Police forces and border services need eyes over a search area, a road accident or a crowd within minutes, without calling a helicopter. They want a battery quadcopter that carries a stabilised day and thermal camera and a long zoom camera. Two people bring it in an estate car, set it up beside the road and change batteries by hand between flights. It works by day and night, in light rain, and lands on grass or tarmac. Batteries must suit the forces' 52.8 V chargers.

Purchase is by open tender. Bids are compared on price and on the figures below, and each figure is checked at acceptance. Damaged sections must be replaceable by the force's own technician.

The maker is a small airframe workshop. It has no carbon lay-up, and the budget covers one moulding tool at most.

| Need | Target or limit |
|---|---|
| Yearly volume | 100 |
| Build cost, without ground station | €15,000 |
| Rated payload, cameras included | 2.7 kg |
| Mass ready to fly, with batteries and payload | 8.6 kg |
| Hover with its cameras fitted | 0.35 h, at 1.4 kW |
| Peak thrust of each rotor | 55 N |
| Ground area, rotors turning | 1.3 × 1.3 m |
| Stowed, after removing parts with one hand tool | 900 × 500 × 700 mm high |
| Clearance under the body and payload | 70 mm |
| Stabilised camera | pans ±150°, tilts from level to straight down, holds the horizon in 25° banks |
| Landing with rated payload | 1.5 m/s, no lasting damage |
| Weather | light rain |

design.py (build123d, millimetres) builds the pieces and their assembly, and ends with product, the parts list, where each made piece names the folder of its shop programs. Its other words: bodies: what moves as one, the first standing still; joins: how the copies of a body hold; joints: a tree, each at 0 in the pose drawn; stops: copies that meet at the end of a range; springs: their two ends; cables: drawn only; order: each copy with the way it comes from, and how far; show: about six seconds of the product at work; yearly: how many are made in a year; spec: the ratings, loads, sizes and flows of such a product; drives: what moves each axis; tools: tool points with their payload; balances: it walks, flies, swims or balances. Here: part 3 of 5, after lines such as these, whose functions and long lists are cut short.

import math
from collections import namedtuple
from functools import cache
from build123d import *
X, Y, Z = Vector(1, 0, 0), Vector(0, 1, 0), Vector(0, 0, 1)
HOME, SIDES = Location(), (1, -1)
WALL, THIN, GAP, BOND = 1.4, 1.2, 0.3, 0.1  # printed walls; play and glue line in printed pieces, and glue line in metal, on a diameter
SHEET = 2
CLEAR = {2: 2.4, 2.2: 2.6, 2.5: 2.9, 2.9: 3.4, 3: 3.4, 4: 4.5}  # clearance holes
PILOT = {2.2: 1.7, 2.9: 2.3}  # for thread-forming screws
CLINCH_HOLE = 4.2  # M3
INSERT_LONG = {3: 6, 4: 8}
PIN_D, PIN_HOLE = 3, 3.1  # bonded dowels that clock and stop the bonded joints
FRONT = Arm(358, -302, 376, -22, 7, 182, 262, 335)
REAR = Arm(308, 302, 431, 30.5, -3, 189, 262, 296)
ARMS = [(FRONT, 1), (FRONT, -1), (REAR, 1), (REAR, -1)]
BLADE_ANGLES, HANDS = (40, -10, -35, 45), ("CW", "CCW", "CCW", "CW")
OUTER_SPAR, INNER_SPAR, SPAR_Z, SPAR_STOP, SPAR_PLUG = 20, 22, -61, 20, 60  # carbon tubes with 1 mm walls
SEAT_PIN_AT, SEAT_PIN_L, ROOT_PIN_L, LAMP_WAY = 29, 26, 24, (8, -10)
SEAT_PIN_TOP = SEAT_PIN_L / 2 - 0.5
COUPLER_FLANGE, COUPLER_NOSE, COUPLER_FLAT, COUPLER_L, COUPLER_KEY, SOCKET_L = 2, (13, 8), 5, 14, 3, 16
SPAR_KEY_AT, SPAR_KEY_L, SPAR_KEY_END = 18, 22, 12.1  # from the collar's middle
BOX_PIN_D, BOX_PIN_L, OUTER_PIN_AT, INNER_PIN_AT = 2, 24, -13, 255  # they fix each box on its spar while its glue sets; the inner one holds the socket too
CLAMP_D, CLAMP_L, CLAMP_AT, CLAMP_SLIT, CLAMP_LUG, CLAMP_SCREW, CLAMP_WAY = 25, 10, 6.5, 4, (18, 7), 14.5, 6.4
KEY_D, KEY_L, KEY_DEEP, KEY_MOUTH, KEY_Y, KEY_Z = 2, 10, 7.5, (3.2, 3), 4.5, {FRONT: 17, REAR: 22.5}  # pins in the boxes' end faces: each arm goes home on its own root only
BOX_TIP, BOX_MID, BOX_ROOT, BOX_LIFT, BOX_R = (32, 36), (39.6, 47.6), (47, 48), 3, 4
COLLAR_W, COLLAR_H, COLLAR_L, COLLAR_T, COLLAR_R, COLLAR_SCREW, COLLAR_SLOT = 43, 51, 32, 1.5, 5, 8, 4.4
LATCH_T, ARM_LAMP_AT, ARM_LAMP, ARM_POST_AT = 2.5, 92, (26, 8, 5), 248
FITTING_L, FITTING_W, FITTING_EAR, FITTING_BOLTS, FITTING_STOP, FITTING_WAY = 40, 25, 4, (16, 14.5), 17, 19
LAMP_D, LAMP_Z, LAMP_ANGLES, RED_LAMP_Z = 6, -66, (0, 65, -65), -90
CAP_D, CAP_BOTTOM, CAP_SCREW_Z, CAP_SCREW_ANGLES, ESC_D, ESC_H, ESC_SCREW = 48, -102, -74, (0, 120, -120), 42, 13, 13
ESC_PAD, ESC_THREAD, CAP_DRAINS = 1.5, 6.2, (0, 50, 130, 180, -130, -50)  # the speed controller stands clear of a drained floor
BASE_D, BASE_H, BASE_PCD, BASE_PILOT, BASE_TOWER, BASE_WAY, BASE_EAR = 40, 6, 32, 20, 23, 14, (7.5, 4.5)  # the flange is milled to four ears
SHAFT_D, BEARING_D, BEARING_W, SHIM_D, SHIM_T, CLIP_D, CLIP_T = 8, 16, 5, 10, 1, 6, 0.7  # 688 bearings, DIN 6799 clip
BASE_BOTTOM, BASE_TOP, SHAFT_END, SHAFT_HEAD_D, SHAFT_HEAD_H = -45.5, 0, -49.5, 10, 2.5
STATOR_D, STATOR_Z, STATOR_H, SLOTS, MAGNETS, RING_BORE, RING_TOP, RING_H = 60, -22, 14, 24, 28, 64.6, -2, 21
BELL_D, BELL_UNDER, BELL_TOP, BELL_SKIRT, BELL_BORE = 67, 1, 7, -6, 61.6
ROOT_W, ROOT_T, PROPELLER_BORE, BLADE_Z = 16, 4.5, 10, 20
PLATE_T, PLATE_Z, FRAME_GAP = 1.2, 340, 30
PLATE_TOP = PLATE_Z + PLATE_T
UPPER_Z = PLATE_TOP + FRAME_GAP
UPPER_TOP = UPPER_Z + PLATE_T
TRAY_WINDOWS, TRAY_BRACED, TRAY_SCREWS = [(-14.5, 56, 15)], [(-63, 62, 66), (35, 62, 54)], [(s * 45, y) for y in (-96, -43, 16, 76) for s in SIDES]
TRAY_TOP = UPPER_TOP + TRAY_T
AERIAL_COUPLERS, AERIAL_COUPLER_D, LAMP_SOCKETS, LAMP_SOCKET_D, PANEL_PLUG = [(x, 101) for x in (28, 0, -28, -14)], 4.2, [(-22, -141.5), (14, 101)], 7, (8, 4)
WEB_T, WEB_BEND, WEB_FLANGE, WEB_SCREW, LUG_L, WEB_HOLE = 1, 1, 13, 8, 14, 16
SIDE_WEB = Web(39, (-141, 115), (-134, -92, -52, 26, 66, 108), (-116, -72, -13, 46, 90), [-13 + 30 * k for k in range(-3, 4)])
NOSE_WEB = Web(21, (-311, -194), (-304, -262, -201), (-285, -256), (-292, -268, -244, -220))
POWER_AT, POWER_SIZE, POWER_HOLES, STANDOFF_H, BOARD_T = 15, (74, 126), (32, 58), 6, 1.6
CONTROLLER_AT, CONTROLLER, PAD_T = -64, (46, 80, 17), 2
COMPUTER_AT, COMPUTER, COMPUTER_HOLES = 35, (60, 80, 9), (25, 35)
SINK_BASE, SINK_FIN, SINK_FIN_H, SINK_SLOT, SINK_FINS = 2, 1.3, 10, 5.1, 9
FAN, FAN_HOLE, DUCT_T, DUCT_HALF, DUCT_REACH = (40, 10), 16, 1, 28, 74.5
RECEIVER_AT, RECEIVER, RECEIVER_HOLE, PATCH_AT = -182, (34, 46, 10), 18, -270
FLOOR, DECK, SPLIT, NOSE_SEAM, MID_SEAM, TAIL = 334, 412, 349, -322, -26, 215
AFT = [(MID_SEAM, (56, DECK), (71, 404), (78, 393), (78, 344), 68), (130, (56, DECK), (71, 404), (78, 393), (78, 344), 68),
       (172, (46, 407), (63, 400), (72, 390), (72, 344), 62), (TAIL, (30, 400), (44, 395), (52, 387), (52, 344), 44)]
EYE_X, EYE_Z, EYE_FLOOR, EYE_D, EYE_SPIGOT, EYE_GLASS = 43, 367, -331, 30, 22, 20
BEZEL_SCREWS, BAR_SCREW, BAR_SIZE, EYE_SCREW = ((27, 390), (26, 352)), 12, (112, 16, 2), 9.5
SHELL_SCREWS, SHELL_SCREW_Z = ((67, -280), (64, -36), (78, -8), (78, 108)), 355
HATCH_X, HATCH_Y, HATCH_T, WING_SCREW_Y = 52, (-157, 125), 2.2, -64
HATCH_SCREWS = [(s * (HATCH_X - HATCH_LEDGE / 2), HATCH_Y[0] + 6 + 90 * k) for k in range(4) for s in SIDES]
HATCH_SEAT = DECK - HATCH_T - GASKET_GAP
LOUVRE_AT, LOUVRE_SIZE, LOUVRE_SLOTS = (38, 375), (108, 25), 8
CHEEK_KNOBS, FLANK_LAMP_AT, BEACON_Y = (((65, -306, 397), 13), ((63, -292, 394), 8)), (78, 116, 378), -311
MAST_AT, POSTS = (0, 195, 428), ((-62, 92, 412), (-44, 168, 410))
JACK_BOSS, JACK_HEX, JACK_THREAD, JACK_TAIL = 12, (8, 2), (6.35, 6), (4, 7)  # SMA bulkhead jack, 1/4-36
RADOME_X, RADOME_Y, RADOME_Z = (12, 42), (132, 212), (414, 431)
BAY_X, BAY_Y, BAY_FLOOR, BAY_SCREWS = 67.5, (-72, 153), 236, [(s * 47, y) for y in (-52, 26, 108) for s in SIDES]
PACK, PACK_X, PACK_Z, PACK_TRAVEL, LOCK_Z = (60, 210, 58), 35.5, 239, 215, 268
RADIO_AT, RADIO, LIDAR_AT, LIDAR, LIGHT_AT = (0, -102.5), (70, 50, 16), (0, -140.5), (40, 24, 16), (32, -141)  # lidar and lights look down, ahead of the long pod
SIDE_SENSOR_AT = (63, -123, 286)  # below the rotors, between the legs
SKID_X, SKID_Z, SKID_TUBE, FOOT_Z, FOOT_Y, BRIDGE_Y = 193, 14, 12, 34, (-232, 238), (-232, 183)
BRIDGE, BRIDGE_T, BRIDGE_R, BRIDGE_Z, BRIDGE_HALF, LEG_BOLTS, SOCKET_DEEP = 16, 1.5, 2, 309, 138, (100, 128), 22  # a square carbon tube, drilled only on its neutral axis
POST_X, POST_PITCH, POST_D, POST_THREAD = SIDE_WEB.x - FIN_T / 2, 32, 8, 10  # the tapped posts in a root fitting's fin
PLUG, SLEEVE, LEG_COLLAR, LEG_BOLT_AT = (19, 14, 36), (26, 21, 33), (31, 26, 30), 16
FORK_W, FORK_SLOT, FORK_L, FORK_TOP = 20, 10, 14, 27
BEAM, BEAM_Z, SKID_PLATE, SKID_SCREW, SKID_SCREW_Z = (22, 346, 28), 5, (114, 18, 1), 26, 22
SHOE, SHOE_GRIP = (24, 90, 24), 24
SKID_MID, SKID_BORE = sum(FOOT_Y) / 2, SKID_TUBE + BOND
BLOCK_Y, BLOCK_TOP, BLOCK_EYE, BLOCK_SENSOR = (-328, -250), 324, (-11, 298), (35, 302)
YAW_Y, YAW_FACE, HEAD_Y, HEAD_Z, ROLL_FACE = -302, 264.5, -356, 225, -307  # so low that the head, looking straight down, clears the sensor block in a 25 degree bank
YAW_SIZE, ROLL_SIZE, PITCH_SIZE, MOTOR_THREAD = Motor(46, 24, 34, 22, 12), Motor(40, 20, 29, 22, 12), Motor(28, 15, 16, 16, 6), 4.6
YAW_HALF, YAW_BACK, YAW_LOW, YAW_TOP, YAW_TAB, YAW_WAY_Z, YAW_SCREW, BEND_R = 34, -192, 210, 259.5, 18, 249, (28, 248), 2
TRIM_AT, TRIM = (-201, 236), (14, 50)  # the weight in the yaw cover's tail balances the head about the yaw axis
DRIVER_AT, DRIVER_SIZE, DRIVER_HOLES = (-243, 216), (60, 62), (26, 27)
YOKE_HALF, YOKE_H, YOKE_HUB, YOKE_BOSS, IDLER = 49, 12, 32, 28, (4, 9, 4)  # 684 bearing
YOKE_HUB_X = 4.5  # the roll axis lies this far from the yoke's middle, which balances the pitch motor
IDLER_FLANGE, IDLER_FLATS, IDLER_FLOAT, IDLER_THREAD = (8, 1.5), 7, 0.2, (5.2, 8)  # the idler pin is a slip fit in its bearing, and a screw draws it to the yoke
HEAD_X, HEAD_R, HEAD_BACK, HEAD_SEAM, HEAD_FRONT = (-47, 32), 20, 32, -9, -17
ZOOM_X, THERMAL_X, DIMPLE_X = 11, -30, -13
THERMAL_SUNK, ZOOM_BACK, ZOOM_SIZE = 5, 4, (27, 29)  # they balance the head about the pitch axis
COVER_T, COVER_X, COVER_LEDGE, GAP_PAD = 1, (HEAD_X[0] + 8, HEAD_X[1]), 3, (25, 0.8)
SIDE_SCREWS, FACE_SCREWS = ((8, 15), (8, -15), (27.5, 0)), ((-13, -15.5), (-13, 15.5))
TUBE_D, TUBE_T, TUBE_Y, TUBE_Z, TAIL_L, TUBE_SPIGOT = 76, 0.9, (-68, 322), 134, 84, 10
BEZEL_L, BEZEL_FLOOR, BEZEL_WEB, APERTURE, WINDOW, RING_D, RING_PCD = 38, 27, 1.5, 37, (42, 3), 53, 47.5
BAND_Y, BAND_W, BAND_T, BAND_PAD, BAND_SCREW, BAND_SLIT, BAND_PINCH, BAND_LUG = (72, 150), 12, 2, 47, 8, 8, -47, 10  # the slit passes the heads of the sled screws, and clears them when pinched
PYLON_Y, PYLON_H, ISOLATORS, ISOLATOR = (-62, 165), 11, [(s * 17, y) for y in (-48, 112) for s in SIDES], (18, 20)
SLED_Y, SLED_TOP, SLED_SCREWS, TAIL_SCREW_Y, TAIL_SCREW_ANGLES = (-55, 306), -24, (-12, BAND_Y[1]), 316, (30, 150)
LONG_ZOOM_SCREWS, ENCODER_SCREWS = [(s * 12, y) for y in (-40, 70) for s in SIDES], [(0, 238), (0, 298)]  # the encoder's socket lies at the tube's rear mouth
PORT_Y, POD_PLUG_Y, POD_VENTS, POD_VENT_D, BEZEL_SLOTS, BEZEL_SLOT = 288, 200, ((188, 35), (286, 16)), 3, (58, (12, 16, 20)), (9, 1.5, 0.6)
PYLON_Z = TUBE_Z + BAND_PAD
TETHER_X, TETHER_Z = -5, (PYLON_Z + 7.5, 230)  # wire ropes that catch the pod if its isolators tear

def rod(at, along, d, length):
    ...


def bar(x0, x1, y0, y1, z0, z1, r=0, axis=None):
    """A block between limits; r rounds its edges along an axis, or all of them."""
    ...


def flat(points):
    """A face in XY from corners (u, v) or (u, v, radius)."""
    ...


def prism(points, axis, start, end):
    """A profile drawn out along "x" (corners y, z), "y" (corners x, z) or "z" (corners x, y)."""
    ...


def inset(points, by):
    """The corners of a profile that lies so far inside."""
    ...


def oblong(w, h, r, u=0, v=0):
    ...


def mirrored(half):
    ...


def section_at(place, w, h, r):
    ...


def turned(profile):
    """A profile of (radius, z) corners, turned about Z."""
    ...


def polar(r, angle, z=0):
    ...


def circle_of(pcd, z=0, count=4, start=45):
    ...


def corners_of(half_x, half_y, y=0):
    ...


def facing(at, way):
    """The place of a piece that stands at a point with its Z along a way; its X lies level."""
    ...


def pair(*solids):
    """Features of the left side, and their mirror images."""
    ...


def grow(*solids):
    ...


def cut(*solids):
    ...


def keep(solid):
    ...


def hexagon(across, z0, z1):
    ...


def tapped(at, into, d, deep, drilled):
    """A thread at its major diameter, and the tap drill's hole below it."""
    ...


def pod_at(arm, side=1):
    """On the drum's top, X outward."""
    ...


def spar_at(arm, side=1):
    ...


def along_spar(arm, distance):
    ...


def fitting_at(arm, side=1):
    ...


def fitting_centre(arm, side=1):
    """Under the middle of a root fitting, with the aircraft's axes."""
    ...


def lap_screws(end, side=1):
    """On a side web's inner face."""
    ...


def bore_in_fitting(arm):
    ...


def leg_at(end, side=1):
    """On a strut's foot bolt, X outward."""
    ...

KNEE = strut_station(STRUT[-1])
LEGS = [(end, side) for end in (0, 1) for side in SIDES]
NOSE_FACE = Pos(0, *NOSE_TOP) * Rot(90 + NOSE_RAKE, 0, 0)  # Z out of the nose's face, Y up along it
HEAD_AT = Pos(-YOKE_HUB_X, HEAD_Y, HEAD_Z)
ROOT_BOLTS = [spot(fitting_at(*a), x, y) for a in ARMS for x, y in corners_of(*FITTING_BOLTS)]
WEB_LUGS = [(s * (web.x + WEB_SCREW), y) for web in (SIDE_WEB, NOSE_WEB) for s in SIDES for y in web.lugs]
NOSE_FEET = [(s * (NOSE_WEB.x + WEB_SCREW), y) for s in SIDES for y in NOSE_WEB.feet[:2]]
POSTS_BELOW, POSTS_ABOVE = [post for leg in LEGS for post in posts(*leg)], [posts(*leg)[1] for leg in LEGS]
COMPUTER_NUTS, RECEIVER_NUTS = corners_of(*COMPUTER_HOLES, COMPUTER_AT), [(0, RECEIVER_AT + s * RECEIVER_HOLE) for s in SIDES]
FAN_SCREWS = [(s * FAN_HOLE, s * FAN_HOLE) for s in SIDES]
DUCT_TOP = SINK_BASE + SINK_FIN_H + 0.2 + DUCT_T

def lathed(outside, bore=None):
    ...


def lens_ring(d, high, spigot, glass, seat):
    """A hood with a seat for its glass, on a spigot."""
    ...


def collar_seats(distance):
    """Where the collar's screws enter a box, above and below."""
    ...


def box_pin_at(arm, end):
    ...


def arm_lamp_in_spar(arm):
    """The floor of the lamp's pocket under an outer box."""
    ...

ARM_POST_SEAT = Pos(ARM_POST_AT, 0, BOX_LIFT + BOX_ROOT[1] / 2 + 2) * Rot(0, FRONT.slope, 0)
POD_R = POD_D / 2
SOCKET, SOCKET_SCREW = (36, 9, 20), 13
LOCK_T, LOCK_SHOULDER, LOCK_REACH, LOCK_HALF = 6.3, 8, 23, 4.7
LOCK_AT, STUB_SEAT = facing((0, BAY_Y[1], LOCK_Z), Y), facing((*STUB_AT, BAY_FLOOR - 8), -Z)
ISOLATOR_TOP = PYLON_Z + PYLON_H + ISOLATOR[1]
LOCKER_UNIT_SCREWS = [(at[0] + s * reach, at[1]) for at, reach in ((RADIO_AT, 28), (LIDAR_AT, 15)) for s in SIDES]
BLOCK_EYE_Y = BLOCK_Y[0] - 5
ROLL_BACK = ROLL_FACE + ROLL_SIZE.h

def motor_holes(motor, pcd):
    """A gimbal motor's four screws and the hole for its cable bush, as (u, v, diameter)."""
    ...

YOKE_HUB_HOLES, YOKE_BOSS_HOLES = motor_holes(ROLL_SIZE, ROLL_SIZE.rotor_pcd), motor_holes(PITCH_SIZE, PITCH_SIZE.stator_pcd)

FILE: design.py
def make_yaw_cover():
    """The board slides in from the front and is screwed up against its bosses through the floor's drain holes"""
    front, (screw_x, screw_z), (trim_d, trim_l) = ROLL_BACK + SHEET, YAW_SCREW, TRIM
    feet, board_top = corners_of(*DRIVER_HOLES, DRIVER_AT[0]), DRIVER_AT[1] + BOARD_T
    with BuildPart() as cover:
        add(bar(-YAW_HALF, YAW_HALF, front - 9, YAW_BACK, YAW_LOW, YAW_TOP, 4))
        cut(bar(THIN - YAW_HALF, YAW_HALF - THIN, front - 9, YAW_BACK - THIN, YAW_LOW + THIN, YAW_TOP - THIN, 4 - THIN), bar(-40, 40, front - 9, front, YAW_LOW, YAW_TOP))
        cut(*(rod((-40, y, z), X, 3.5, 80) for y, zs in ((-280, (221, 229, 237)), (-274, (225, 233, 241, 251)), (-268, (221, 229, 237, 245))) for z in zs))  # vents
        grow(*pair(bar(screw_x - 3.5, YAW_HALF - 1, front, front + 9, screw_z - 3.5, screw_z + 3.5)))
        grow(*pair(*(bar(x - 2.5, YAW_HALF - 1, y - 2.5, y + 2.5, board_top, board_top + 6, 1, Axis.Z) for x, y in feet[::2])))
        grow(*pair(*(bar(x - 2, x, TRIM_AT[0] - 1, YAW_BACK - 1, TRIM_AT[1] - trim_d / 2 - 2, TRIM_AT[1] + trim_d / 2 + 2) for x in (8, trim_l / 2 - 3))))  # cradle
        grow(*pair(bar(YAW_HALF - 1, YAW_HALF + 2.5, -262, -232, 217, 254, 1.2)))
        cut(*pair(bar(YAW_HALF - THIN, YAW_HALF + 1, -260.5, -233.5, 218.5, 252.5), bar(YAW_HALF + 2.1, YAW_HALF + 4, -242, -240, 215, 256)))
        cut(rod((-trim_l / 2, *TRIM_AT), X, trim_d + BOND, trim_l), bar(-trim_l / 2, trim_l / 2, TRIM_AT[0] - 2, TRIM_AT[0], TRIM_AT[1] - (trim_d + BOND) / 2, TRIM_AT[1] + (trim_d + BOND) / 2))
        cut(*pair(rod((screw_x, front, screw_z), Y, PILOT[2.9], 9)), *(rod((x, y, z), Z, d, deep) for x, y in feet for z, d, deep in ((board_top, PILOT[2.2], 6), (YAW_LOW, 5, THIN + 1))))
    return cover.part


YOKE_BACK = ROLL_FACE - HEAD_Y  # the yoke's back, from the pitch axis


def make_roll_yoke():
    """About the pitch axis, midway between its arms."""
    outer, reach = YOKE_HALF + SHEET, -YOKE_BOSS
    with BuildPart() as yoke:
        add(prism(mirrored([(outer, YOKE_BACK, BEND_R + SHEET), (outer, reach), (YOKE_HALF, reach), (YOKE_HALF, YOKE_BACK - SHEET, BEND_R)]), "z", -YOKE_BOSS, YOKE_BOSS))
        keep(bar(-outer, outer, 0, YOKE_BACK, -YOKE_H / 2, YOKE_H / 2).fuse(rod((YOKE_HUB_X, YOKE_BACK, 0), -Y, YOKE_HUB, 5), rod((outer, 0, 0), -X, YOKE_BOSS, 5), rod((-outer, 0, 0), X, YOKE_H, 5)))
        cut(*(rod((YOKE_HUB_X + u, YOKE_BACK, v), -Y, d, SHEET) for u, v, d in YOKE_HUB_HOLES), *(rod((outer, u, v), -X, d, SHEET) for u, v, d in YOKE_BOSS_HOLES))
        cut(rod((-outer, 0, 0), X, CLEAR[2.5], SHEET))
    return yoke.part


IDLER_SHOULDER, IDLER_JOURNAL = IDLER_FLOAT - YOKE_HALF - HEAD_X[0], (IDLER[0] - 0.02) / 2
IDLER_END = IDLER_SHOULDER - IDLER_FLOAT - IDLER[2] - 1
IDLER_PIN = [(IDLER_FLANGE[0] / 2, 0), (IDLER_FLANGE[0] / 2, -IDLER_FLANGE[1]), (2.6, -IDLER_FLANGE[1]), (2.6, IDLER_SHOULDER), (IDLER_JOURNAL, IDLER_SHOULDER), (IDLER_JOURNAL, IDLER_END + 0.3),
             (IDLER_JOURNAL - 0.3, IDLER_END)]


def make_idler_pin():
    """Its flange lies on the yoke's inner face; a thin spanner holds it by its flats."""
    blank = lathed(IDLER_PIN)
    with BuildPart() as pin:
        add(blank)
        cut(*pair(bar(IDLER_FLATS / 2, IDLER_FLANGE[0], -IDLER_FLANGE[0], IDLER_FLANGE[0], IDLER_END, 0)), *tapped((0, 0, 0), -Z, 2.5, *IDLER_THREAD))
    return pin.part


HEAD_PROFILE = [(HEAD_SEAM, -HEAD_R), (HEAD_BACK, -HEAD_R, HEAD_R), (HEAD_BACK, HEAD_R, HEAD_R), (HEAD_SEAM, HEAD_R)]


def head_section(deep, front=HEAD_SEAM - 9):
    """The head's profile so far under its skin."""
    r = HEAD_R - deep
    return [(front, -r), (HEAD_BACK - deep, -r, r), (HEAD_BACK - deep, r, r), (front, r)]


def make_head_body():
    """A cap for the idler, and a frame on which the cover lies."""
    (right, left), (start, _), bed = HEAD_X, COVER_X, COVER_T + BOND / 2
    round_edges = lambda solid, r: solid.fillet(r, solid.faces().sort_by(Axis.X)[0].edges().filter_by(lambda e: e.center().Y > HEAD_SEAM - 8))
    with BuildPart() as body:
        add(round_edges(prism(head_section(0), "x", right, start - GAP), 7))
        cut(round_edges(prism(head_section(THIN), "x", right + THIN, start - GAP - THIN), 5))
        grow(prism(head_section(bed), "x", start - GAP - THIN, left))
        cut(prism(head_section(bed + THIN), "x", start - 2, left), bar(-50, 50, -40, HEAD_SEAM, -30, 30))
        cut(bar(start + COVER_LEDGE, left - COVER_LEDGE, HEAD_SEAM + COVER_LEDGE, HEAD_BACK, -HEAD_R, HEAD_R))
        grow(*(rod((left, y, z), -X, 6.6, 6) for y, z in SIDE_SCREWS), *(rod((x, HEAD_SEAM, z), Y, 6.6, 8) for x, z in FACE_SCREWS), rod((right, 0, 0), X, IDLER[1] + 4, IDLER[2] + 1.5))
        cut(*(rod((left, y, z), -X, PILOT[2.2], 6) for y, z in SIDE_SCREWS), *(rod((x, HEAD_SEAM, z), Y, PILOT[2.2], 8) for x, z in FACE_SCREWS))
        cut(rod((right, 0, 0), X, IDLER[1] + BOND, IDLER[2]), rod((right, 0, 0), X, IDLER[1] - 2, 8))
    return body.part


def make_head_cover():
    with BuildPart() as cover:
        add(prism(head_section(0, HEAD_SEAM), "x", *COVER_X))
        cut(prism(head_section(COVER_T), "x", *COVER_X))
    return cover.part


HEAT_BLOCK_Y = HEAD_SEAM + ZOOM_BACK + ZOOM_SIZE[1] + GAP_PAD[1]


def heat_block_profile():
    with BuildSketch() as block:
        with Locations((HEAD_BACK - HEAD_R, 0)):
            Circle(HEAD_R - COVER_T - BOND / 2)
        add(flat(oblong(2 * HEAD_R, GAP_PAD[0], 0, HEAT_BLOCK_Y + HEAD_R)), mode=Mode.INTERSECT)
    return block.sketch


def make_heat_block():
    """Its Z lies along the pitch axis, its X aft."""
    profile = heat_block_profile()
    with BuildPart() as block:
        extrude(profile, GAP_PAD[0] / 2, both=True)
    return block.part


def make_head_side_plate():
    with BuildPart() as plate:
        with BuildSketch():
            add(flat(HEAD_PROFILE))
            for u, v, d in motor_holes(PITCH_SIZE, PITCH_SIZE.rotor_pcd) + [(*p, CLEAR[2.2]) for p in SIDE_SCREWS]:
                with Locations((u, v)):
                    Circle(d / 2, mode=Mode.SUBTRACT)
        extrude(amount=SHEET)
    return plate.part

def make_head_face():
    right, left, half = HEAD_X[0], HEAD_X[1] + SHEET - GAP, ZOOM_SIZE[0] / 2
    profile = [(right, -HEAD_R, 9), (-9, -HEAD_R), (-9, -24, 2), (left, -24, 4), (left, 22, 13), (-8, 22, 12), (-20, HEAD_R, 12), (right, HEAD_R, 9)]
    with BuildPart() as face:
        add(prism(profile, "y", HEAD_FRONT, HEAD_SEAM))
        chamfer(face.faces().sort_by(Axis.Y)[0].edges(), 0.8)
        grow(*(bar(ZOOM_X - half, ZOOM_X + half, HEAD_SEAM, HEAD_SEAM + ZOOM_BACK, s * 11.3, s * 16.5) for s in SIDES))  # the zoom camera's seat
        cut(*(rod((x, HEAD_FRONT, 0), Y, d + GAP, 8) for x, d in ((ZOOM_X, 30), (THERMAL_X, 19))), rod((DIMPLE_X, HEAD_FRONT, 0), Y, 7, 3))
        cut(prism(oblong(21 + GAP, 21 + GAP, 2, THERMAL_X), "y", HEAD_SEAM - THERMAL_SUNK, HEAD_SEAM))
        cut(*(bar(THERMAL_X - 11, THERMAL_X + 11, HEAD_FRONT + 1.5, HEAD_SEAM, s * 12, s * 17.5, 2, Axis.Y) for s in SIDES), bar(-17.5, -6, HEAD_FRONT + 4.5, HEAD_SEAM, -11, 11, 2, Axis.Y))
        cut(*(rod((x, HEAD_FRONT, z), Y, CLEAR[2.2], 8) for x, z in FACE_SCREWS), *(rod((x, HEAD_FRONT, z), Y, 4.8, 4) for x, z in FACE_SCREWS))
    return face.part


ZOOM_RING = lens_ring(38, 4, 30, 26, 0)
THERMAL_BARREL = ([(11.4, 24), (12, 23.4), (12, 17), (10.5, 15), (10.5, 7), (12, 5), (12, 0), (9.5, 0), (9.5, -2.7), (9.2, -3)], [(10.5, 24), (10.5, 20), (8.55, 16), (8.55, 10), (7, 10), (7, -3)])


def make_zoom_lens_ring():
    return lathed(*ZOOM_RING)


def make_thermal_lens_barrel():
    return lathed(*THERMAL_BARREL)


# ---------------------------------------------------------------- long pod; Z forward from the tube's front end, Y up

TUBE_R, TUBE_IN, TUBE_L = TUBE_D / 2, TUBE_D / 2 - TUBE_T, TUBE_Y[1] - TUBE_Y[0]
ORING_SQUEEZED, WASHER_T = 1.2, 0.3
BEZEL_SPIGOT = TUBE_IN - GAP / 2
POD_BEZEL = ([(TUBE_R - 1.2, BEZEL_L), (TUBE_R, BEZEL_L - 3), (TUBE_R, 27), (TUBE_R - 0.5, 27), (TUBE_R - 0.5, 25.5), (TUBE_R, 25.5), (TUBE_R, 0.5), (TUBE_R - 0.4, 0),
              (BEZEL_SPIGOT, 0), (BEZEL_SPIGOT, 0.5 - TUBE_SPIGOT), (BEZEL_SPIGOT - 0.5, -TUBE_SPIGOT)],
             [(TUBE_R - 2, BEZEL_L), (TUBE_R - 2.5, BEZEL_L - 0.5), (TUBE_R - 2.5, BEZEL_FLOOR), (APERTURE / 2, BEZEL_FLOOR), (APERTURE / 2, BEZEL_FLOOR - BEZEL_WEB),
              (TUBE_IN - 1.2, BEZEL_FLOOR - BEZEL_WEB), (TUBE_IN - 1.2, -TUBE_SPIGOT)])
WINDOW_Z = BEZEL_FLOOR + ORING_SQUEEZED
POD_RING = ([(RING_D / 2 - 1, BEZEL_L), (RING_D / 2, BEZEL_L - 1), (RING_D / 2, BEZEL_FLOOR)],
            [(RING_D / 2 - 4, BEZEL_L), (APERTURE / 2 + 0.5, WINDOW_Z + WINDOW[1] + 1.5), (APERTURE / 2 + 0.5, WINDOW_Z + WINDOW[1]), (WINDOW[0] / 2 + 0.1, WINDOW_Z + WINDOW[1]), (WINDOW[0] / 2 + 0.1, BEZEL_FLOOR)])
RING_SCREWS, RING_THREAD = circle_of(RING_PCD, count=3, start=90), (5, 7)


def on_tube(y, angle, r=TUBE_R):
    """A place on the tube's skin, in its coordinates: 90 is on top, 0 on the left."""
    return facing(polar(r, angle, TUBE_Y[0] - y), polar(1, angle))


TUBE_HOLES = [*((y, -90, CLEAR[2.9]) for y in SLED_SCREWS), *((TAIL_SCREW_Y, a, CLEAR[2.9]) for a in TAIL_SCREW_ANGLES), (PORT_Y, -14, 13), (POD_PLUG_Y, 90, 10 + BOND),
              *((*vent, POD_VENT_D) for vent in POD_VENTS)]


def make_pod_tube():
    with BuildPart() as tube:
        with BuildSketch():
            Circle(TUBE_R)
            Circle(TUBE_IN, mode=Mode.SUBTRACT)
        extrude(amount=-TUBE_L)
        cut(*(on_tube(y, a) * rod((0, 0, 1), -Z, d, 5) for y, a, d in TUBE_HOLES))
    return tube.part


def make_pod_bezel():
    blank, (angle, places), (long, wide, deep) = lathed(*POD_BEZEL), BEZEL_SLOTS, BEZEL_SLOT
    with BuildPart() as bezel:
        add(blank)
        cut(*(rod(p, Z, CLEAR[2], BEZEL_L) for p in RING_SCREWS))
        cut(*(Rot(0, 0, angle) * prism(oblong(long, wide, wide / 2, 0, z), "x", TUBE_R - deep, TUBE_R) for z in places))
    return bezel.part


def make_pod_lens_ring():
    blank = lathed(*POD_RING)
    with BuildPart() as ring:
        add(blank)
        cut(*(hole for p in RING_SCREWS for hole in tapped(p + Z * BEZEL_FLOOR, Z, 2, *RING_THREAD)))
    return ring.part


def make_pod_tail():
    """Z points aft from the tube's rear end."""
    r = TUBE_IN - 0.25
    with BuildPart() as tail:
        with BuildSketch(Plane.XZ):
            with BuildLine():
                EllipticalCenterArc((0, 0), TUBE_R, TAIL_L, start_angle=0, arc_size=90)
                EllipticalCenterArc((0, THIN), TUBE_R - THIN, TAIL_L - 2 * THIN, start_angle=0, arc_size=90)
                Polyline((TUBE_R, 0), (r, 0), (r, -11), (r - 0.7, -12), (r - THIN, -12), (r - THIN, THIN), (TUBE_R - THIN, THIN))
                Line((0, TAIL_L), (0, TAIL_L - THIN))
            make_face()
        revolve(axis=Axis.Z)
        bosses = [facing(polar(r, a, TAIL_SCREW_Y - TUBE_Y[1]), polar(1, a)) for a in TAIL_SCREW_ANGLES]
        grow(*(boss * rod((0, 0, -1), -Z, 8, 6) for boss in bosses))
        cut(*(boss * rod((0, 0, 1), -Z, PILOT[2.9], 9) for boss in bosses), rod(polar(TUBE_R + 1, -90, 9), Y, 4, 5))  # drain
    return tail.part


def make_pod_sled():
    """About the tube's axis, with Y as in the aircraft"""
    round_seat = rod((0, SLED_Y[0], -0.25), Y, 2 * TUBE_IN - 0.5, SLED_Y[1] - SLED_Y[0])
    with BuildPart() as sled:
        add(bar(-21, 21, *SLED_Y, SLED_TOP - 2, SLED_TOP))
        grow(*pair(bar(19, 20.5, *SLED_Y, -TUBE_R, SLED_TOP)), *(bar(-20, 20, y - 4, y + 4, -TUBE_R, SLED_TOP) for y in SLED_SCREWS), *(bar(-20, 20, y, y + THIN, -TUBE_R, SLED_TOP) for y in (226, 288)))
        keep(round_seat)
        cut(*(rod((x, y, SLED_TOP), -Z, CLEAR[3], 2) for x, y in LONG_ZOOM_SCREWS + ENCODER_SCREWS), *(rod((0, y, -TUBE_R), Z, PILOT[2.9], 11) for y in SLED_SCREWS))
        cut(*(bar(-16, 16, a, b, -30, 0, 4, Axis.Z) for a, b in ((-34, -19), (-5, 63), (77, 143), (157, 223), (245, 285))))
    return sled.part


def band_profile():
    with BuildSketch() as band:
        Circle(TUBE_R + BAND_T)
        add(flat([(-14, 0), (14, 0), (14, BAND_PAD, 1.5), (-14, BAND_PAD, 1.5)]))
        add(flat([(-BAND_LUG, 0), (BAND_LUG, 0), (BAND_LUG, BAND_PINCH - 5.5, 2), (-BAND_LUG, BAND_PINCH - 5.5, 2)]))
        fillet(band.vertices().filter_by(lambda v: abs(math.hypot(v.X, v.Y) - TUBE_R - BAND_T) < 0.01 and abs(v.Y) > 1), 3.5)
    return band.sketch


BAND_THREAD, BAND_BORE = (6, 8), TUBE_D + 0.1


def make_pod_band():
    profile = band_profile()
    with BuildPart() as band:
        extrude(profile, BAND_W / 2, both=True)
        cut(rod((0, 0, -BAND_W), Z, BAND_BORE, 2 * BAND_W), bar(-BAND_SLIT / 2, BAND_SLIT / 2, -TUBE_D, 0, -BAND_W, BAND_W))
        cut(rod((0, BAND_PINCH, 0), X, CLEAR[4], 20), rod((0, BAND_PINCH, 0), -X, 4, 20))
        cut(*(hole for s in SIDES for hole in tapped((s * BAND_SCREW, BAND_PAD, 0), -Y, 3, *BAND_THREAD)))
    return band.part


PYLON_FLOOR, PYLON_PAD = 3, 5


def make_pod_pylon():
    """On the bands' pads, with Y as in the aircraft."""
    front, back = PYLON_Y
    pads = sorted({y for _, y in ISOLATORS})
    with BuildPart() as pylon:
        add(prism([(front, 0), (back, 0), (back, PYLON_H, 4), (96, PYLON_H), (84, 26, 5), (22, 26, 8), (-24, PYLON_H), (front, PYLON_H, 4)], "x", -14, 14))
        grow(*(prism(oblong(52, 18, 8, 0, y), "z", 0, PYLON_H) for y in pads), bar(-10, 10, front, front + 22, -10, 1, 3, Axis.Z))
        grow(bar(-9, 9, front - 36, front + 4, -10, -6.5, 4, Axis.Z), rod((0, front - 30, -7), Z, 4, 7))  # tongue and stud over the bezel
        cut(rod((0, front - 40, -BAND_PAD), Y, TUBE_D + 1, 80))
        cut(*(bar(-12, 12, a, b, PYLON_FLOOR, 30, 2, Axis.Z) for a, b in ((pads[0] + 9, pads[1] - 9), (pads[1] + 9, back - 3))))
        cut(*(bar(-8, 8, a, b, 0, PYLON_FLOOR, 4, Axis.Z) for a, b in ((-34, 10), (16, 60), (82, 100), (124, 140))), bar(-8, 8, front + 2, front + 20, -10, 4.5, 2, Axis.Z))
        cut(*(rod((TETHER_X, y - 16, TETHER_Z[0] - PYLON_Z), Y, 3, 32) for y in pads))
        cut(*(rod((s * BAND_SCREW, y, 0), Z, CLEAR[3], 5) for y in BAND_Y for s in SIDES))
        cut(*(rod((x, y, 0), Z, CLEAR[4], PYLON_H) for x, y in ISOLATORS), *(rod((x, y, -10), Z, 8.5, 10 + PYLON_H - PYLON_PAD) for x, y in ISOLATORS))
    return pylon.part


# ---------------------------------------------------------------- bought parts

def shank(d, length):
    return [(0, -length), (0.38 * d, -length), (d / 2, 0.12 * d - length), (d / 2, 0)]


def make_cap_screw(d, length):
    head, key = {2: (3.8, 1.5), 3: (5.5, 2.5), 4: (7, 3)}[d]
    return turned([*shank(d, length), (head / 2, 0), (head / 2, 0.9 * d), (0.45 * head, d), (0, d)]) - hexagon(key, 0.45 * d, d)


def make_button_screw(d, length):
    head, high, key = {2.5: (4.7, 1.4, 1.5), 3: (5.7, 1.65, 2), 4: (7.6, 2.2, 2.5)}[d]
    return turned([*shank(d, length), (head / 2, 0), (head / 2, 0.15 * high), (0.455 * head, 0.4 * high), (0.22 * head, high), (0, high)]) - hexagon(key, 0.35 * high, high)


def make_countersunk_screw(length):
    return turned([*shank(3, length)[:3], (1.5, -1.86), (3.36, 0), (0, 0)]) - hexagon(2, -1.3, 0)


def make_tapping_screw(d, length):
    r, high = 0.95 * d, 0.83 * d
    screw = turned([(0, -length), (0.1 * d, -length), (d / 2, 0.8 * d - length), (d / 2, 0), (r, 0), (r, 0.55 * high), (0.65 * r, high), (0, high)])
    return screw.cut(*(Rot(0, 0, a) * bar(-0.45 * d, 0.45 * d, -0.1 * d, 0.1 * d, 0.5 * high, high) for a in (0, 90)))


def make_ring(outside, bore, z0, z1):
    return turned([(bore / 2, z0), (outside / 2, z0), (outside / 2, z1), (bore / 2, z1)])


def make_insert(d):
    return make_ring(d + 1, d, -INSERT_LONG[d], 0)


def make_clinch_nut():
    return turned([(1.5, -0.9), (CLINCH_HOLE / 2, -0.9), (CLINCH_HOLE / 2, 0), (3.15, 0), (3.15, 1.5), (1.5, 1.5)])


def make_dowel(d, length):
    r, c = d / 2, 0.1 * d
    return turned([(0, 0), (r - c, 0), (r, c), (r, length - c), (r - c, length), (0, length)])


def make_carbon_tube(outside, bore, z0, z1, *holes):
    """Cut, chamfered and cross-drilled by its supplier; each hole is (z, way, diameter)."""
    r = outside / 2
    tube = turned([(bore / 2 + 0.2, z0), (r - 0.4, z0), (r, z0 + 0.4), (r, z1 - 0.4), (r - 0.4, z1), (bore / 2 + 0.2, z1), (bore / 2, z1 - 0.2), (bore / 2, z0 + 0.2)])
    return tube.cut(*(rod(Z * z - way * outside, way, d, 2 * outside) for z, way, d in holes))


def make_leg_bridge():
    """Cut and cross-drilled by its supplier."""
    tube = prism(oblong(BRIDGE, BRIDGE, BRIDGE_R), "x", -BRIDGE_HALF, BRIDGE_HALF) - prism(inset(oblong(BRIDGE, BRIDGE, BRIDGE_R), BRIDGE_T), "x", -BRIDGE_HALF, BRIDGE_HALF)
    return tube.cut(*pair(*(rod((x, -BRIDGE, 0), Y, d, 2 * BRIDGE) for x, d in ((POST_X, PIN_HOLE), *((x, CLEAR[4]) for x in LEG_BOLTS)))))


def make_inner_spar(arm):
    """Z along the arm from its inner end, X down. Its mouth is slit on one side, as far as the outer spar's key goes."""
    key, pin, mouth = arm.collar + SPAR_KEY_AT - inner_spar_end(arm), INNER_PIN_AT - inner_spar_end(arm), -inner_spar_length(arm)
    tube = make_carbon_tube(INNER_SPAR, INNER_SPAR - 2, mouth, 0, (-FITTING_STOP, Y, PIN_HOLE), (pin, X, BOX_PIN_D + BOND))
    return tube.cut(bar(-PIN_HOLE / 2, PIN_HOLE / 2, 0, INNER_SPAR, mouth, key), rod((0, 0, key), Y, PIN_HOLE, INNER_SPAR))


def coupler_key(play):
    return bar(0.2 - OUTER_SPAR / 2 - 5 * play, 0, -(COUPLER_KEY + play) / 2, (COUPLER_KEY + play) / 2, -COUPLER_KEY - play, 0)


def make_outer_spar(arm):
    """Z along the arm from its outer end, X down."""
    holes = (SEAT_PIN_AT, X, PIN_HOLE), (box_pin_at(arm, -1), X, BOX_PIN_D + BOND), (arm.collar + SPAR_KEY_AT, Y, PIN_HOLE)
    tube = make_carbon_tube(OUTER_SPAR - 0.06, OUTER_SPAR - 2, 0, OUTER_SPAR_L, *((at - SPAR_STOP, way, d) for at, way, d in holes))
    return tube - Pos(0, 0, OUTER_SPAR_L) * coupler_key(BOND)


def make_arm_plug():
    """Z toward the body, from the outer spar's end; a flat on its nose polarises it."""
    (nose, reach), r = COUPLER_NOSE, OUTER_SPAR / 2
    plug = turned([(0, -COUPLER_L), (r - 1.05, -COUPLER_L), (r - 1.05, 0), (r - 0.2, 0), (r - 0.2, COUPLER_FLANGE), (nose / 2, COUPLER_FLANGE),
                   (nose / 2, COUPLER_FLANGE + reach - 1), (nose / 2 - 1, COUPLER_FLANGE + reach), (0, COUPLER_FLANGE + reach)])
    return (plug + coupler_key(0)) - bar(COUPLER_FLAT, r, -r, r, COUPLER_FLANGE, COUPLER_FLANGE + reach)


def make_arm_socket():
    (nose, reach), r = COUPLER_NOSE, (OUTER_SPAR - BOND) / 2
    socket = turned([(nose / 2 + 1, 0), (r, 0), (r, SOCKET_L), (0, SOCKET_L), (0, reach + 0.5), (nose / 2 + 0.2, reach + 0.5), (nose / 2 + 0.2, 1)])
    return (socket + bar(COUPLER_FLAT + 0.2, nose / 2 + 1, -5, 5, 1, reach + 1)) - rod((-r, 0, INNER_PIN_AT - SOCKET_AT), X, BOX_PIN_D + BOND, 2 * r)


def make_fan():
    size, high = FAN
    frame = bar(-size / 2, size / 2, -size / 2, size / 2, 0, high, 3, Axis.Z) - rod((0, 0, 0), Z, size - 2, high)
    fan = frame.fuse(rod((0, 0, 0), Z, 18, high - 1), *(Rot(0, 0, a) * bar(-size / 2, size / 2, -1, 1, 0, 1.5) for a in (0, 90)))
    return holed(fan, [(x, y, 0) for x, y in corners_of(FAN_HOLE, FAN_HOLE)], Z, CLEAR[2.5], high)


def make_lock_nut():
    return (hexagon(7, 0, 3.2) + turned([(0, 3.2), (3.3, 3.2), (2.8, 5), (0, 5)])) - rod((0, 0, 0), Z, 4, 5)


def make_panel_coupler(d):
    """A plug goes into each end; it is bonded on its flange."""
    above, below = PANEL_PLUG
    return turned([(0, -below), (d / 2 - 0.4, -below), (d / 2, 0.4 - below), (d / 2, 0), (d / 2 + 1, 0), (d / 2 + 1, 1), (d / 2, 1), (d / 2, above), (0, above)])


def make_mast_nut():
    return hexagon(10, 0, 3) - rod((0, 0, 0), Z, 6, 3)


def make_shaft_clip():
    return make_ring(12, CLIP_D, 0, CLIP_T) - prism([(0, -2.6), (7, -3.6), (7, 3.6), (0, 2.6)], "z", 0, CLIP_T)


def make_wing_screw():
    return turned([*shank(4, 10), (4.5, 0), (3.5, 5), (0, 5)]).fuse(*pair(prism([(2, 1), (6, 1), (11, 7, 2), (9, 12, 2), (2, 4)], "y", -1, 1)))


def make_wave_spring():
    folds = [(2.7 + 0.8 * (k % 2), LOCK_SHOULDER - LOCK_T - 0.62 * k) for k in range(4)]
    return turned([*folds, *((r + 0.35, z) for r, z in folds[::-1])])


def make_shoulder_screw():
    return turned([*shank(4, LOCK_SHOULDER + 7)[:3], (2, -LOCK_SHOULDER), (2.5, -LOCK_SHOULDER), (2.5, 0), (4.5, 0), (4.5, 3.5), (0, 3.5)]) - hexagon(3, 1.5, 3.5)


def make_stator():
    r = STATOR_D / 2
    with BuildPart() as stator:
        with BuildSketch():
            Circle(18.5)
            Circle(BASE_PILOT / 2, mode=Mode.SUBTRACT)
            with PolarLocations(14.2, 6):
                Circle(2.8, mode=Mode.SUBTRACT)
            with PolarLocations(r - 0.9, SLOTS):
                Rectangle(1.5, 6)
        extrude(amount=STATOR_H)
        grow(*(Rot(0, 0, 360 * k / SLOTS) * prism([(18, -1.9), (r - 1.5, -3), (r - 1.5, 3), (18, 1.9)], "z", -3, STATOR_H + 3) for k in range(SLOTS)))
    return stator.part


def make_magnet_ring():
    with BuildPart() as ring:
        add(make_ring(BELL_D, RING_BORE, -RING_H, 0))
        with BuildSketch(Plane.XY.offset(STATOR_Z - RING_TOP)):
            with PolarLocations(STATOR_D / 2 + 0.4 + 1.1, MAGNETS):
                Rectangle(2.2, 5.6)
        extrude(amount=STATOR_H)
    return ring.part


def holed(body, points, into, d, deep):
    return body.cut(*(rod(p, into, d, deep) for p in points))


def make_speed_controller():
    body = rod((0, 0, 0), Z, ESC_D - 2, 7) + bar(-13, 13, -10, 10, 7, ESC_H, 1.5, Axis.Z)
    return holed(body, [(0, s * ESC_SCREW, 0) for s in SIDES], Z, 2.5, ESC_THREAD)


def make_marker_lamp():
    return bar(-5, 5, -4, 4, 0, 1.8, 1.5, Axis.Z) + rod((0, 0, 0), -Z, LAMP_D, 5)


def make_round_lamp(d, stem, high, deep):
    return turned([(0, -deep), (stem / 2, -deep), (stem / 2, 0), (d / 2, 0), (d / 2, high, min(high, d / 2) * 0.6), (0, high)])


def make_arm_lamp():
    long, wide, high = ARM_LAMP
    return bar(-long / 2, long / 2, -wide / 2, wide / 2, 0, high, 1.5, Axis.Z)


def make_beacon():
    return bar(-9, 9, -6, 6, 0, 8, 2.5) + rod((0, 0, 1), -Z, 8, 6)


def make_mast_aerial():
    return turned([*shank(6, 8), *MAST, (0, MAST[-1][1])])


def make_aerial(profile):
    """With an SMA plug in its foot."""
    return turned([(0, 0), *profile, (0, profile[-1][1])]) - rod((0, 0, 0), Z, JACK_THREAD[0], JACK_THREAD[1] + 0.5)


def make_aerial_jack():
    return hexagon(JACK_HEX[0], -JACK_HEX[1], 0).fuse(rod((0, 0, 0), Z, *JACK_THREAD), rod((0, 0, 0), -Z, *JACK_TAIL))


MAST = [(8, 0), (8, 4), (3.6, 6), (3.6, 36), (7.5, 36), *((r, z + rise) for z in (44, 52, 70) for r, rise in ((7.5, 0), (6.8, 0.8), (7.5, 1.6))), (7.5, 78), (5.5, 81), (2.8, 167), (2, 168)]
LONG_POST = [(4.5, 0), (4.5, 30), (7, 33), (7, 39), (6, 40)]
SHORT_POST = [(4.2, 0), (4.2, 7), (2.2, 9), (2.2, 26), (1.5, 27)]
ARM_POST = [(4.2, 0), (4.2, 7), (2.2, 9), (2.2, 36), (4, 38), (4, 41), (2.5, 43)]
STUB = [(4.2, 0), (4.2, 4), (7, 6), (7, 11), (4, 14)]


def make_box_unit(size, screws=(), d=3, deep=5):
    """A cased unit that stands on z = 0, with tapped holes in its foot."""
    w, l, h = size
    body = bar(-w / 2, w / 2, -l / 2, l / 2, 0, h, 2, Axis.Z)
    return holed(body, [(x, y, 0) for x, y in screws], Z, d, deep) if screws else body


def make_flight_controller():
    w, l, h = CONTROLLER
    return make_box_unit(CONTROLLER).cut(*(bar(x - 6, x + 6, s * 30 - 2.5, s * 30 + 2.5, h - 4, h) for x in (-14, 0, 14) for s in SIDES))


def make_image_computer():
    return make_box_unit(COMPUTER, corners_of(*COMPUTER_HOLES), CLEAR[3], COMPUTER[2])


def make_rtk_receiver():
    w, l, h = RECEIVER
    return make_box_unit((w, l, 3), [(0, s * RECEIVER_HOLE) for s in SIDES], CLEAR[3], 3) + make_box_unit((w - 4, 26, h))


RADIO_SCREWS, LIDAR_SCREWS = ([(x - at[0], y - at[1]) for x, y in LOCKER_UNIT_SCREWS[k:k + 2]] for k, at in ((0, RADIO_AT), (2, LIDAR_AT)))


def make_radio():
    """Its own fan blows through the fins of its case."""
    w, l, h = RADIO
    return make_box_unit(RADIO, RADIO_SCREWS).cut(*(bar(x - 1.2, x + 1.2, -l, l, 2, h - 5) for x in range(-20, 21, 5)), rod((20, 11, h), -Z, 24, 6))


def make_lidar():
    return make_box_unit(LIDAR, LIDAR_SCREWS) + rod((0, 0, 0), -Z, 18, 3)


def make_battery():
    """Its origin is the middle of its rear face's foot."""
    w, l, h = PACK
    z = LOCK_Z - PACK_Z
    handle = prism([(-1, 5), (25, 5, 8), (25, h - 5, 8), (-1, h - 5)], "x", -5, 5) - prism([(-2, 10), (20, 10, 4), (20, h - 10, 4), (-2, h - 10)], "x", -5, 5)
    mouth = Solid.make_loft([section_at(Plane.XZ.offset(l - deep).location * Pos(0, z), 20.4 + 2 * wide, 10.4 + 2 * wide, 0) for deep, wide in ((0, 1.5), (1.5, 0))])
    pack = bar(-w / 2, w / 2, -l, 0, 0, h, 2.5) + handle
    return pack.cut(bar(-10.2, 10.2, -l, 9 - l, z - 5.2, z + 5.2), mouth, rod((16, 0, 10), -Y, 9, 1.5))


def make_battery_socket():
    w, deep, h = SOCKET
    reach = BAY_Y[1] - PACK[1] - BAY_Y[0] - WALL
    blade = bar(-10, 10, reach, reach + deep - 1, -5, 5)
    body = bar(-w / 2, w / 2, 0, reach, -h / 2, h / 2, 2, Axis.Y) + blade.chamfer(2, None, blade.faces().sort_by(Axis.Y)[-1].edges())
    return holed(body, [(s * SOCKET_SCREW, 0, 0) for s in SIDES], Y, 3, 6)


def make_damper(d, high, thread, stud=0):
    """A hollow silicone bellows of two folds, with a nut in its foot, and a nut or a stud on top."""
    r, nut = d / 2, 1.7 * thread
    folds = [(0.72 * r, 0.2 * high), (r, 0.34 * high), (0.72 * r, 0.5 * high), (r, 0.66 * high), (0.72 * r, 0.8 * high)]
    body = turned([(0, 0), (r, 0), (r, 1.5), *folds, (r, high - 1.5), (r, high), (0, high)])
    room = turned([(0, nut), (thread / 2 + 0.8, nut), (thread / 2 + 0.8, 0.2 * high), *((u - 1, z) for u, z in folds[1:-1]), (thread / 2 + 0.8, 0.8 * high), (thread / 2 + 0.8, high - nut), (0, high - nut)])
    body = body.cut(room, rod((0, 0, 0), Z, thread, nut))
    return body + rod((0, 0, high), Z, thread, stud) if stud else body - rod((0, 0, high), -Z, thread, nut)


def make_gimbal_stator(motor):
    """Z runs from the stator's back to the rotor's face."""
    body = (rod((0, 0, 0), Z, motor.d, 5.5) + rod((0, 0, 0), Z, motor.d - 7, motor.h - 5.5)) - rod((0, 0, 0), Z, motor.bore + 2.1, motor.h)
    return holed(body, circle_of(motor.stator_pcd), Z, 2.5, MOTOR_THREAD)


def make_gimbal_rotor(motor):
    r, bore = motor.d / 2, motor.bore / 2
    body = turned([(bore, motor.h), (r - 0.5, motor.h), (r, motor.h - 0.5), (r, 6), (r - 3, 6), (r - 3, motor.h - 5.2), (bore + 1, motor.h - 5.2), (bore + 1, 1), (bore, 1)])
    return holed(body, circle_of(motor.rotor_pcd, motor.h), -Z, 2.5, MOTOR_THREAD)


def make_cable_bush(motor):
    r, bore = motor.bore / 2 + 1, motor.bore / 2
    return turned([(bore, -SHEET), (r, -SHEET), (r, 0), (r + 1, 0), (r + 1, 0.6), (bore, 0.6, 0.4)])


def make_stereo_camera():
    """Z out of the lens, from the face that lies on the bar."""
    body = bar(-12.5, 12.5, -8, 8, -9, 0, 1.5, Axis.Z) + rod((0, 0, 0), Z, 12, 13)
    return holed(body, [(s * EYE_SCREW, 0, 0) for s in SIDES], -Z, 2, 5)


def make_head_camera(size, deep, lens, reach):
    return bar(-size / 2, size / 2, -size / 2, size / 2, -deep, 0, 2, Axis.Z) + rod((0, 0, 0), Z, lens, reach)


def make_long_zoom():
    body = bar(-24, 24, -52, 92, 0, 48, 4, Axis.Y) + rod((0, -52, -SLED_TOP), -Y, 42, 36)
    return holed(body, [(x, y, 0) for x, y in LONG_ZOOM_SCREWS], Z, 3, 6)


def make_o_ring():
    return Solid.make_torus(38 / 2 + 0.75, 0.75)


def make_port_plug():
    return turned([(0, -4), (7.2, -4), (7.2, -2.4), (6.5, -2), (6.5, 0), (8.5, 0), (8.5, 0.8), (6, 1.6), (0, 1.6)])


def make_pod_socket():
    return turned([(0, -6), (5, -6), (5, 0), (7.5, 0), (7.5, 4), (6, 4), (6, 9), (7, 9), (7, 17), (4, 21), (0, 21)])


# ---------------------------------------------------------------- where every copy stands

PODS, SPARS = [pod_at(*a) for a in ARMS], [spar_at(*a) for a in ARMS]
ROTORS = [Pos(pod.position) * Rot(0, 0, angle) for pod, angle in zip(PODS, BLADE_ANGLES)]
COLLARS = [spar * Pos(arm.collar, 0, BOX_LIFT) for spar, (arm, _) in zip(SPARS, ARMS)]
CLAMPS = [spar * Pos(arm.collar + CLAMP_AT, 0, 0) * Rot(0, 90, 0) for spar, (arm, _) in zip(SPARS, ARMS)]
KNEES = [leg_at(*leg) * KNEE for leg in LEGS]
ALONG_X = Rot(0, 90, 0)
YAW_MOTOR = facing((0, YAW_Y, YAW_FACE + YAW_SIZE.h), -Z)
ROLL_MOTOR = facing((0, ROLL_BACK, HEAD_Z), -Y)
PITCH_MOTOR = HEAD_AT * facing((YOKE_HALF, 0, 0), -X)
EYES = [facing((s * EYE_X, EYE_FLOOR, EYE_Z), -Y) for s in SIDES]
BLOCK_BARREL_AT = facing((BLOCK_EYE[0], BLOCK_EYE_Y, BLOCK_EYE[1]), -Y)
SLED_AT = Pos(0, 0, TUBE_Z)
POWER_Z, COMPUTER_TOP = PLATE_Z + STANDOFF_H, TRAY_TOP + COMPUTER[2]
OUTER_SPAR_END = FRONT.collar + SPAR_PLUG
OUTER_SPAR_L = OUTER_SPAR_END - SPAR_STOP
SOCKET_AT = OUTER_SPAR_END + COUPLER_FLANGE + GAP
SKID_TUBE_L = FOOT_Y[1] - FOOT_Y[0] + FORK_L + 2 * SHOE_GRIP


def inner_spar_end(arm):
    return along_spar(arm, arm.fitting) + FITTING_STOP


def inner_spar_length(arm):
    return int(inner_spar_end(arm) - arm.collar - 0.5)


def on_each(frames, *places):
    return [frame * place for frame in frames for place in places]


def upright(points, z, way=Z):
    return [facing((p[0], p[1], z), way) for p in map(tuple, points)]


def round_pod(angles, z, r=POD_R):
    return on_each(PODS, *(facing(polar(r, a, z), polar(1, a)) for a in angles))


def motor_screws(place, motor):
    """Four into the stator's back, then four into the rotor's face."""
    return on_each([place], *upright(circle_of(motor.stator_pcd), -SHEET, -Z), *upright(circle_of(motor.rotor_pcd), motor.h + SHEET))


def in_head(x, y):
    return HEAD_AT * facing((x, y, 0), -Y)


def propellers(hand):
    return [rotor * Pos(0, 0, BLADE_Z) for rotor, h in zip(ROTORS, HANDS) if h == hand]


def key_pins(k):
    """One in the inner box and one in the outer; left and right arms have them the other way round."""
    arm, side = ARMS[k]
    return [SPARS[k] * facing((arm.collar + end * KEY_DEEP, end * side * KEY_Y, KEY_Z[arm]), X * -end) for end in SIDES]


AERIAL_SEATS = [*map(Pos, POSTS), SPARS[1] * ARM_POST_SEAT, STUB_SEAT]
SIDE_WEB_MID = sum(SIDE_WEB.ends) / 2
BEARINGS = on_each(PODS, Pos(0, 0, BASE_TOP - BEARING_W), Pos(0, 0, BASE_BOTTOM))
LEG_BOLT_AXES = [facing((s * x, BRIDGE_Y[end], BRIDGE_Z), Y * (2 * end - 1)) for end, s in LEGS for x in LEG_BOLTS]
KNEE_BOLT_AXES = [knee * facing((0, 0, LEG_BOLT_AT), Y * s * (1 - 2 * end)) for knee, (end, s) in zip(KNEES, LEGS)]
SKID_PLATES = [facing((s * SKID_X + t * BEAM[0] / 2, SKID_MID, SKID_SCREW_Z), X * t) for s in SIDES for t in SIDES]
PLACES = {
    "Lower plate": [Pos(0, 0, PLATE_Z)],
    "Upper plate": [Pos(0, 0, UPPER_Z)],
    "Avionics tray": [Pos(0, 0, UPPER_TOP)],
    "Side web": [Pos(0, SIDE_WEB_MID, PLATE_TOP) * Rot(0, 0, a) * Pos(SIDE_WEB.x, -SIDE_WEB_MID) for a in (0, 180)],
    "Left nose web": [Pos(NOSE_WEB.x, 0, PLATE_TOP)], "Right nose web": [Pos(-NOSE_WEB.x, 0, PLATE_TOP)],
    "Web nut": upright(WEB_LUGS, UPPER_Z - WEB_T, -Z) + upright(NOSE_FEET, PLATE_Z, -Z),
    "Web screw": upright(WEB_LUGS, UPPER_TOP) + upright(NOSE_FEET, PLATE_TOP + WEB_T),
    "Front left root fitting": [fitting_centre(FRONT)],
    "Front right root fitting": [fitting_centre(FRONT, -1)],
    "Rear left root fitting": [fitting_centre(REAR)],
    "Rear right root fitting": [fitting_centre(REAR, -1)],
    "Root pin": [fitting_at(*a) * bore_in_fitting(a[0]) * facing((0, -ROOT_PIN_L / 2, 0), Y) for a in ARMS],
    "Root bolt": upright(ROOT_BOLTS, PLATE_Z, -Z) + upright(ROOT_BOLTS, UPPER_TOP),
    "Lap screw": [facing(p + X * side * WEB_T, X * side) for end, side in LEGS for p in lap_screws(end, side)],
    "Post screw": upright(POSTS_ABOVE, UPPER_TOP),
    "Board standoff": upright(corners_of(*POWER_HOLES, POWER_AT), PLATE_Z),
    "Power board": [Pos(0, POWER_AT, POWER_Z)],
    "Board screw": upright(corners_of(*POWER_HOLES, POWER_AT), POWER_Z + BOARD_T),

    "Avionics nut": upright(RECEIVER_NUTS + TRAY_SCREWS, UPPER_Z, -Z) + upright(COMPUTER_NUTS, UPPER_TOP, -Z),
    "Tray screw": upright(TRAY_SCREWS, TRAY_TOP),
    "Aerial coupler": upright(AERIAL_COUPLERS, UPPER_TOP),
    "Lamp socket": upright(LAMP_SOCKETS, UPPER_TOP),
    "Foam pad": [Pos(0, CONTROLLER_AT, TRAY_TOP)],
    "Flight controller": [Pos(0, CONTROLLER_AT, TRAY_TOP + PAD_T)],
    "Image computer": [Pos(0, COMPUTER_AT, TRAY_TOP)],
    "Heat sink": [Pos(0, COMPUTER_AT, COMPUTER_TOP)],
    "Air duct": [Pos(0, COMPUTER_AT, COMPUTER_TOP)],
    "Fan": [Pos(0, COMPUTER_AT, COMPUTER_TOP + DUCT_TOP)],
    "Fan screw": on_each([Pos(0, COMPUTER_AT, COMPUTER_TOP)], *upright(FAN_SCREWS, DUCT_TOP + FAN[1])),
    "Sink screw": upright(COMPUTER_NUTS, COMPUTER_TOP + SINK_BASE + WALL),
    "RTK receiver": [Pos(0, RECEIVER_AT, UPPER_TOP)],
    "Receiver screw": upright(RECEIVER_NUTS, UPPER_TOP + 3),
    "RTK antenna": [Pos(0, PATCH_AT, UPPER_TOP), Pos(sum(RADOME_X) / 2, 172, RADOME_Z[0] + 1.5)],
    **{name: [HOME] for name in ("Front lower shell", "Rear lower shell", "Front upper shell", "Rear upper shell", "Nose bezel", "Battery bay", "Equipment bay", "Sensor block", "Yaw cover")},
    "Shell screw": [facing((s * x, y, SHELL_SCREW_Z), X * s) for x, y in SHELL_SCREWS for s in SIDES],
    "Bezel screw": [facing((s * x, EYE_FLOOR, z), -Y) for x, z in BEZEL_SCREWS for s in SIDES],
    "Hatch gasket": [Pos(0, 0, HATCH_SEAT)],
    "Top hatch": [Pos(0, 0, DECK - HATCH_T)],
    "Hatch insert": upright(HATCH_SCREWS, HATCH_SEAT),
    "Hatch screw": upright(HATCH_SCREWS, DECK),
    "Wing screw": [Pos(0, WING_SCREW_Y, DECK)],
    "Louvre": [facing((s * AFT[0][3][0], *LOUVRE_AT), X * s) for s in SIDES],
    "Radome": [Pos(sum(RADOME_X) / 2, sum(RADOME_Y) / 2, RADOME_Z[0])],
    "Mast antenna": [Pos(MAST_AT)],
    "Mast nut": [facing(Vector(MAST_AT) - Z * 2, -Z)],
    "Aerial jack": AERIAL_SEATS,
    **{f"{name} antenna": [seat] for name, seat in zip(("Long post", "Short post", "Arm post", "Belly"), AERIAL_SEATS)},
    "Large insert": [Pos(0, WING_SCREW_Y, HATCH_SEAT), LOCK_AT, *upright(ISOLATORS, ISOLATOR_TOP, -Z)],
    "Beacon": [Pos(0, BEACON_Y, 409.5)],
    "Range sensor": [*(facing((s * SIDE_SENSOR_AT[0], *SIDE_SENSOR_AT[1:]), X * s) for s in SIDES), facing((BLOCK_SENSOR[0], BLOCK_Y[0] - 2, BLOCK_SENSOR[1]), -Y)],
    "Nose range sensor": [NOSE_FACE * Pos(0, -15, -6.5)],
    "Nose lens ring": EYES,
    "Nose lens window": on_each(EYES, Pos(0, 0, 6)),
    "Camera bar": [facing((0, NOSE_SEAM, EYE_Z), -Y)],
    "Bar screw": [facing((s * BAR_SCREW, NOSE_SEAM, EYE_Z), Y) for s in SIDES],
    "Stereo camera": [facing((s * EYE_X, NOSE_SEAM, EYE_Z), -Y) for s in SIDES],
    "Camera screw": [facing((s * EYE_X + t * EYE_SCREW, NOSE_SEAM - BAR_SIZE[2], EYE_Z), -Y) for s in SIDES for t in SIDES],
    # arms and rotors
    "Front inner spar": [spar * Pos(inner_spar_end(FRONT), 0, 0) * ALONG_X for spar in SPARS[:2]],
    "Rear inner spar": [spar * Pos(inner_spar_end(REAR), 0, 0) * ALONG_X for spar in SPARS[2:]],
    "Front outer spar": on_each(SPARS[:2], Pos(SPAR_STOP, 0, 0) * ALONG_X), "Rear outer spar": on_each(SPARS[2:], Pos(SPAR_STOP, 0, 0) * ALONG_X),
    "Seat pin": on_each(SPARS, facing((SEAT_PIN_AT, 0, SEAT_PIN_TOP), -Z)),
    "Key pin": [place for k in range(4) for place in key_pins(k)],
    "Spar key": [spar * facing((arm.collar + SPAR_KEY_AT, SPAR_KEY_END - SPAR_KEY_L, 0), Y) for spar, (arm, _) in zip(SPARS, ARMS)],
    "Box pin": [spar * facing((box_pin_at(arm, end), 0, BOX_PIN_L / 2), -Z) for spar, (arm, _) in zip(SPARS, ARMS) for end in SIDES],
    "Arm plug": on_each(SPARS, Pos(OUTER_SPAR_END, 0, 0) * ALONG_X),
    "Arm socket": on_each(SPARS, Pos(SOCKET_AT, 0, 0) * ALONG_X),
    "Front inner arm": SPARS[:2], "Rear inner arm": SPARS[2:], "Front outer arm": SPARS[:2], "Rear outer arm": SPARS[2:],
    "Arm collar": COLLARS,
    "Spar clamp": CLAMPS,
    "Collar cap": on_each(COLLARS, Pos(0, 0, COLLAR_H / 2)),
    "Arm insert": [spar * seat for spar, (arm, _) in zip(SPARS, ARMS) for s in SIDES for seat in collar_seats(arm.collar + s * COLLAR_SCREW)],
    "Collar screw": on_each(COLLARS, *(facing((s * COLLAR_SCREW, 0, z), way) for z, way in ((COLLAR_H / 2 + LATCH_T, Z), (-COLLAR_H / 2, -Z)) for s in SIDES)),
    "Clamp screw": on_each(CLAMPS, facing((CLAMP_LUG[1], CLAMP_SCREW, 0), X)),
    "Arm lamp": [spar * arm_lamp_in_spar(arm) for spar, (arm, _) in zip(SPARS, ARMS)],
    "Front motor seat": PODS[:2], "Rear motor seat": PODS[2:], "Motor drum": PODS, "Motor base": PODS, "Pod cap": PODS,
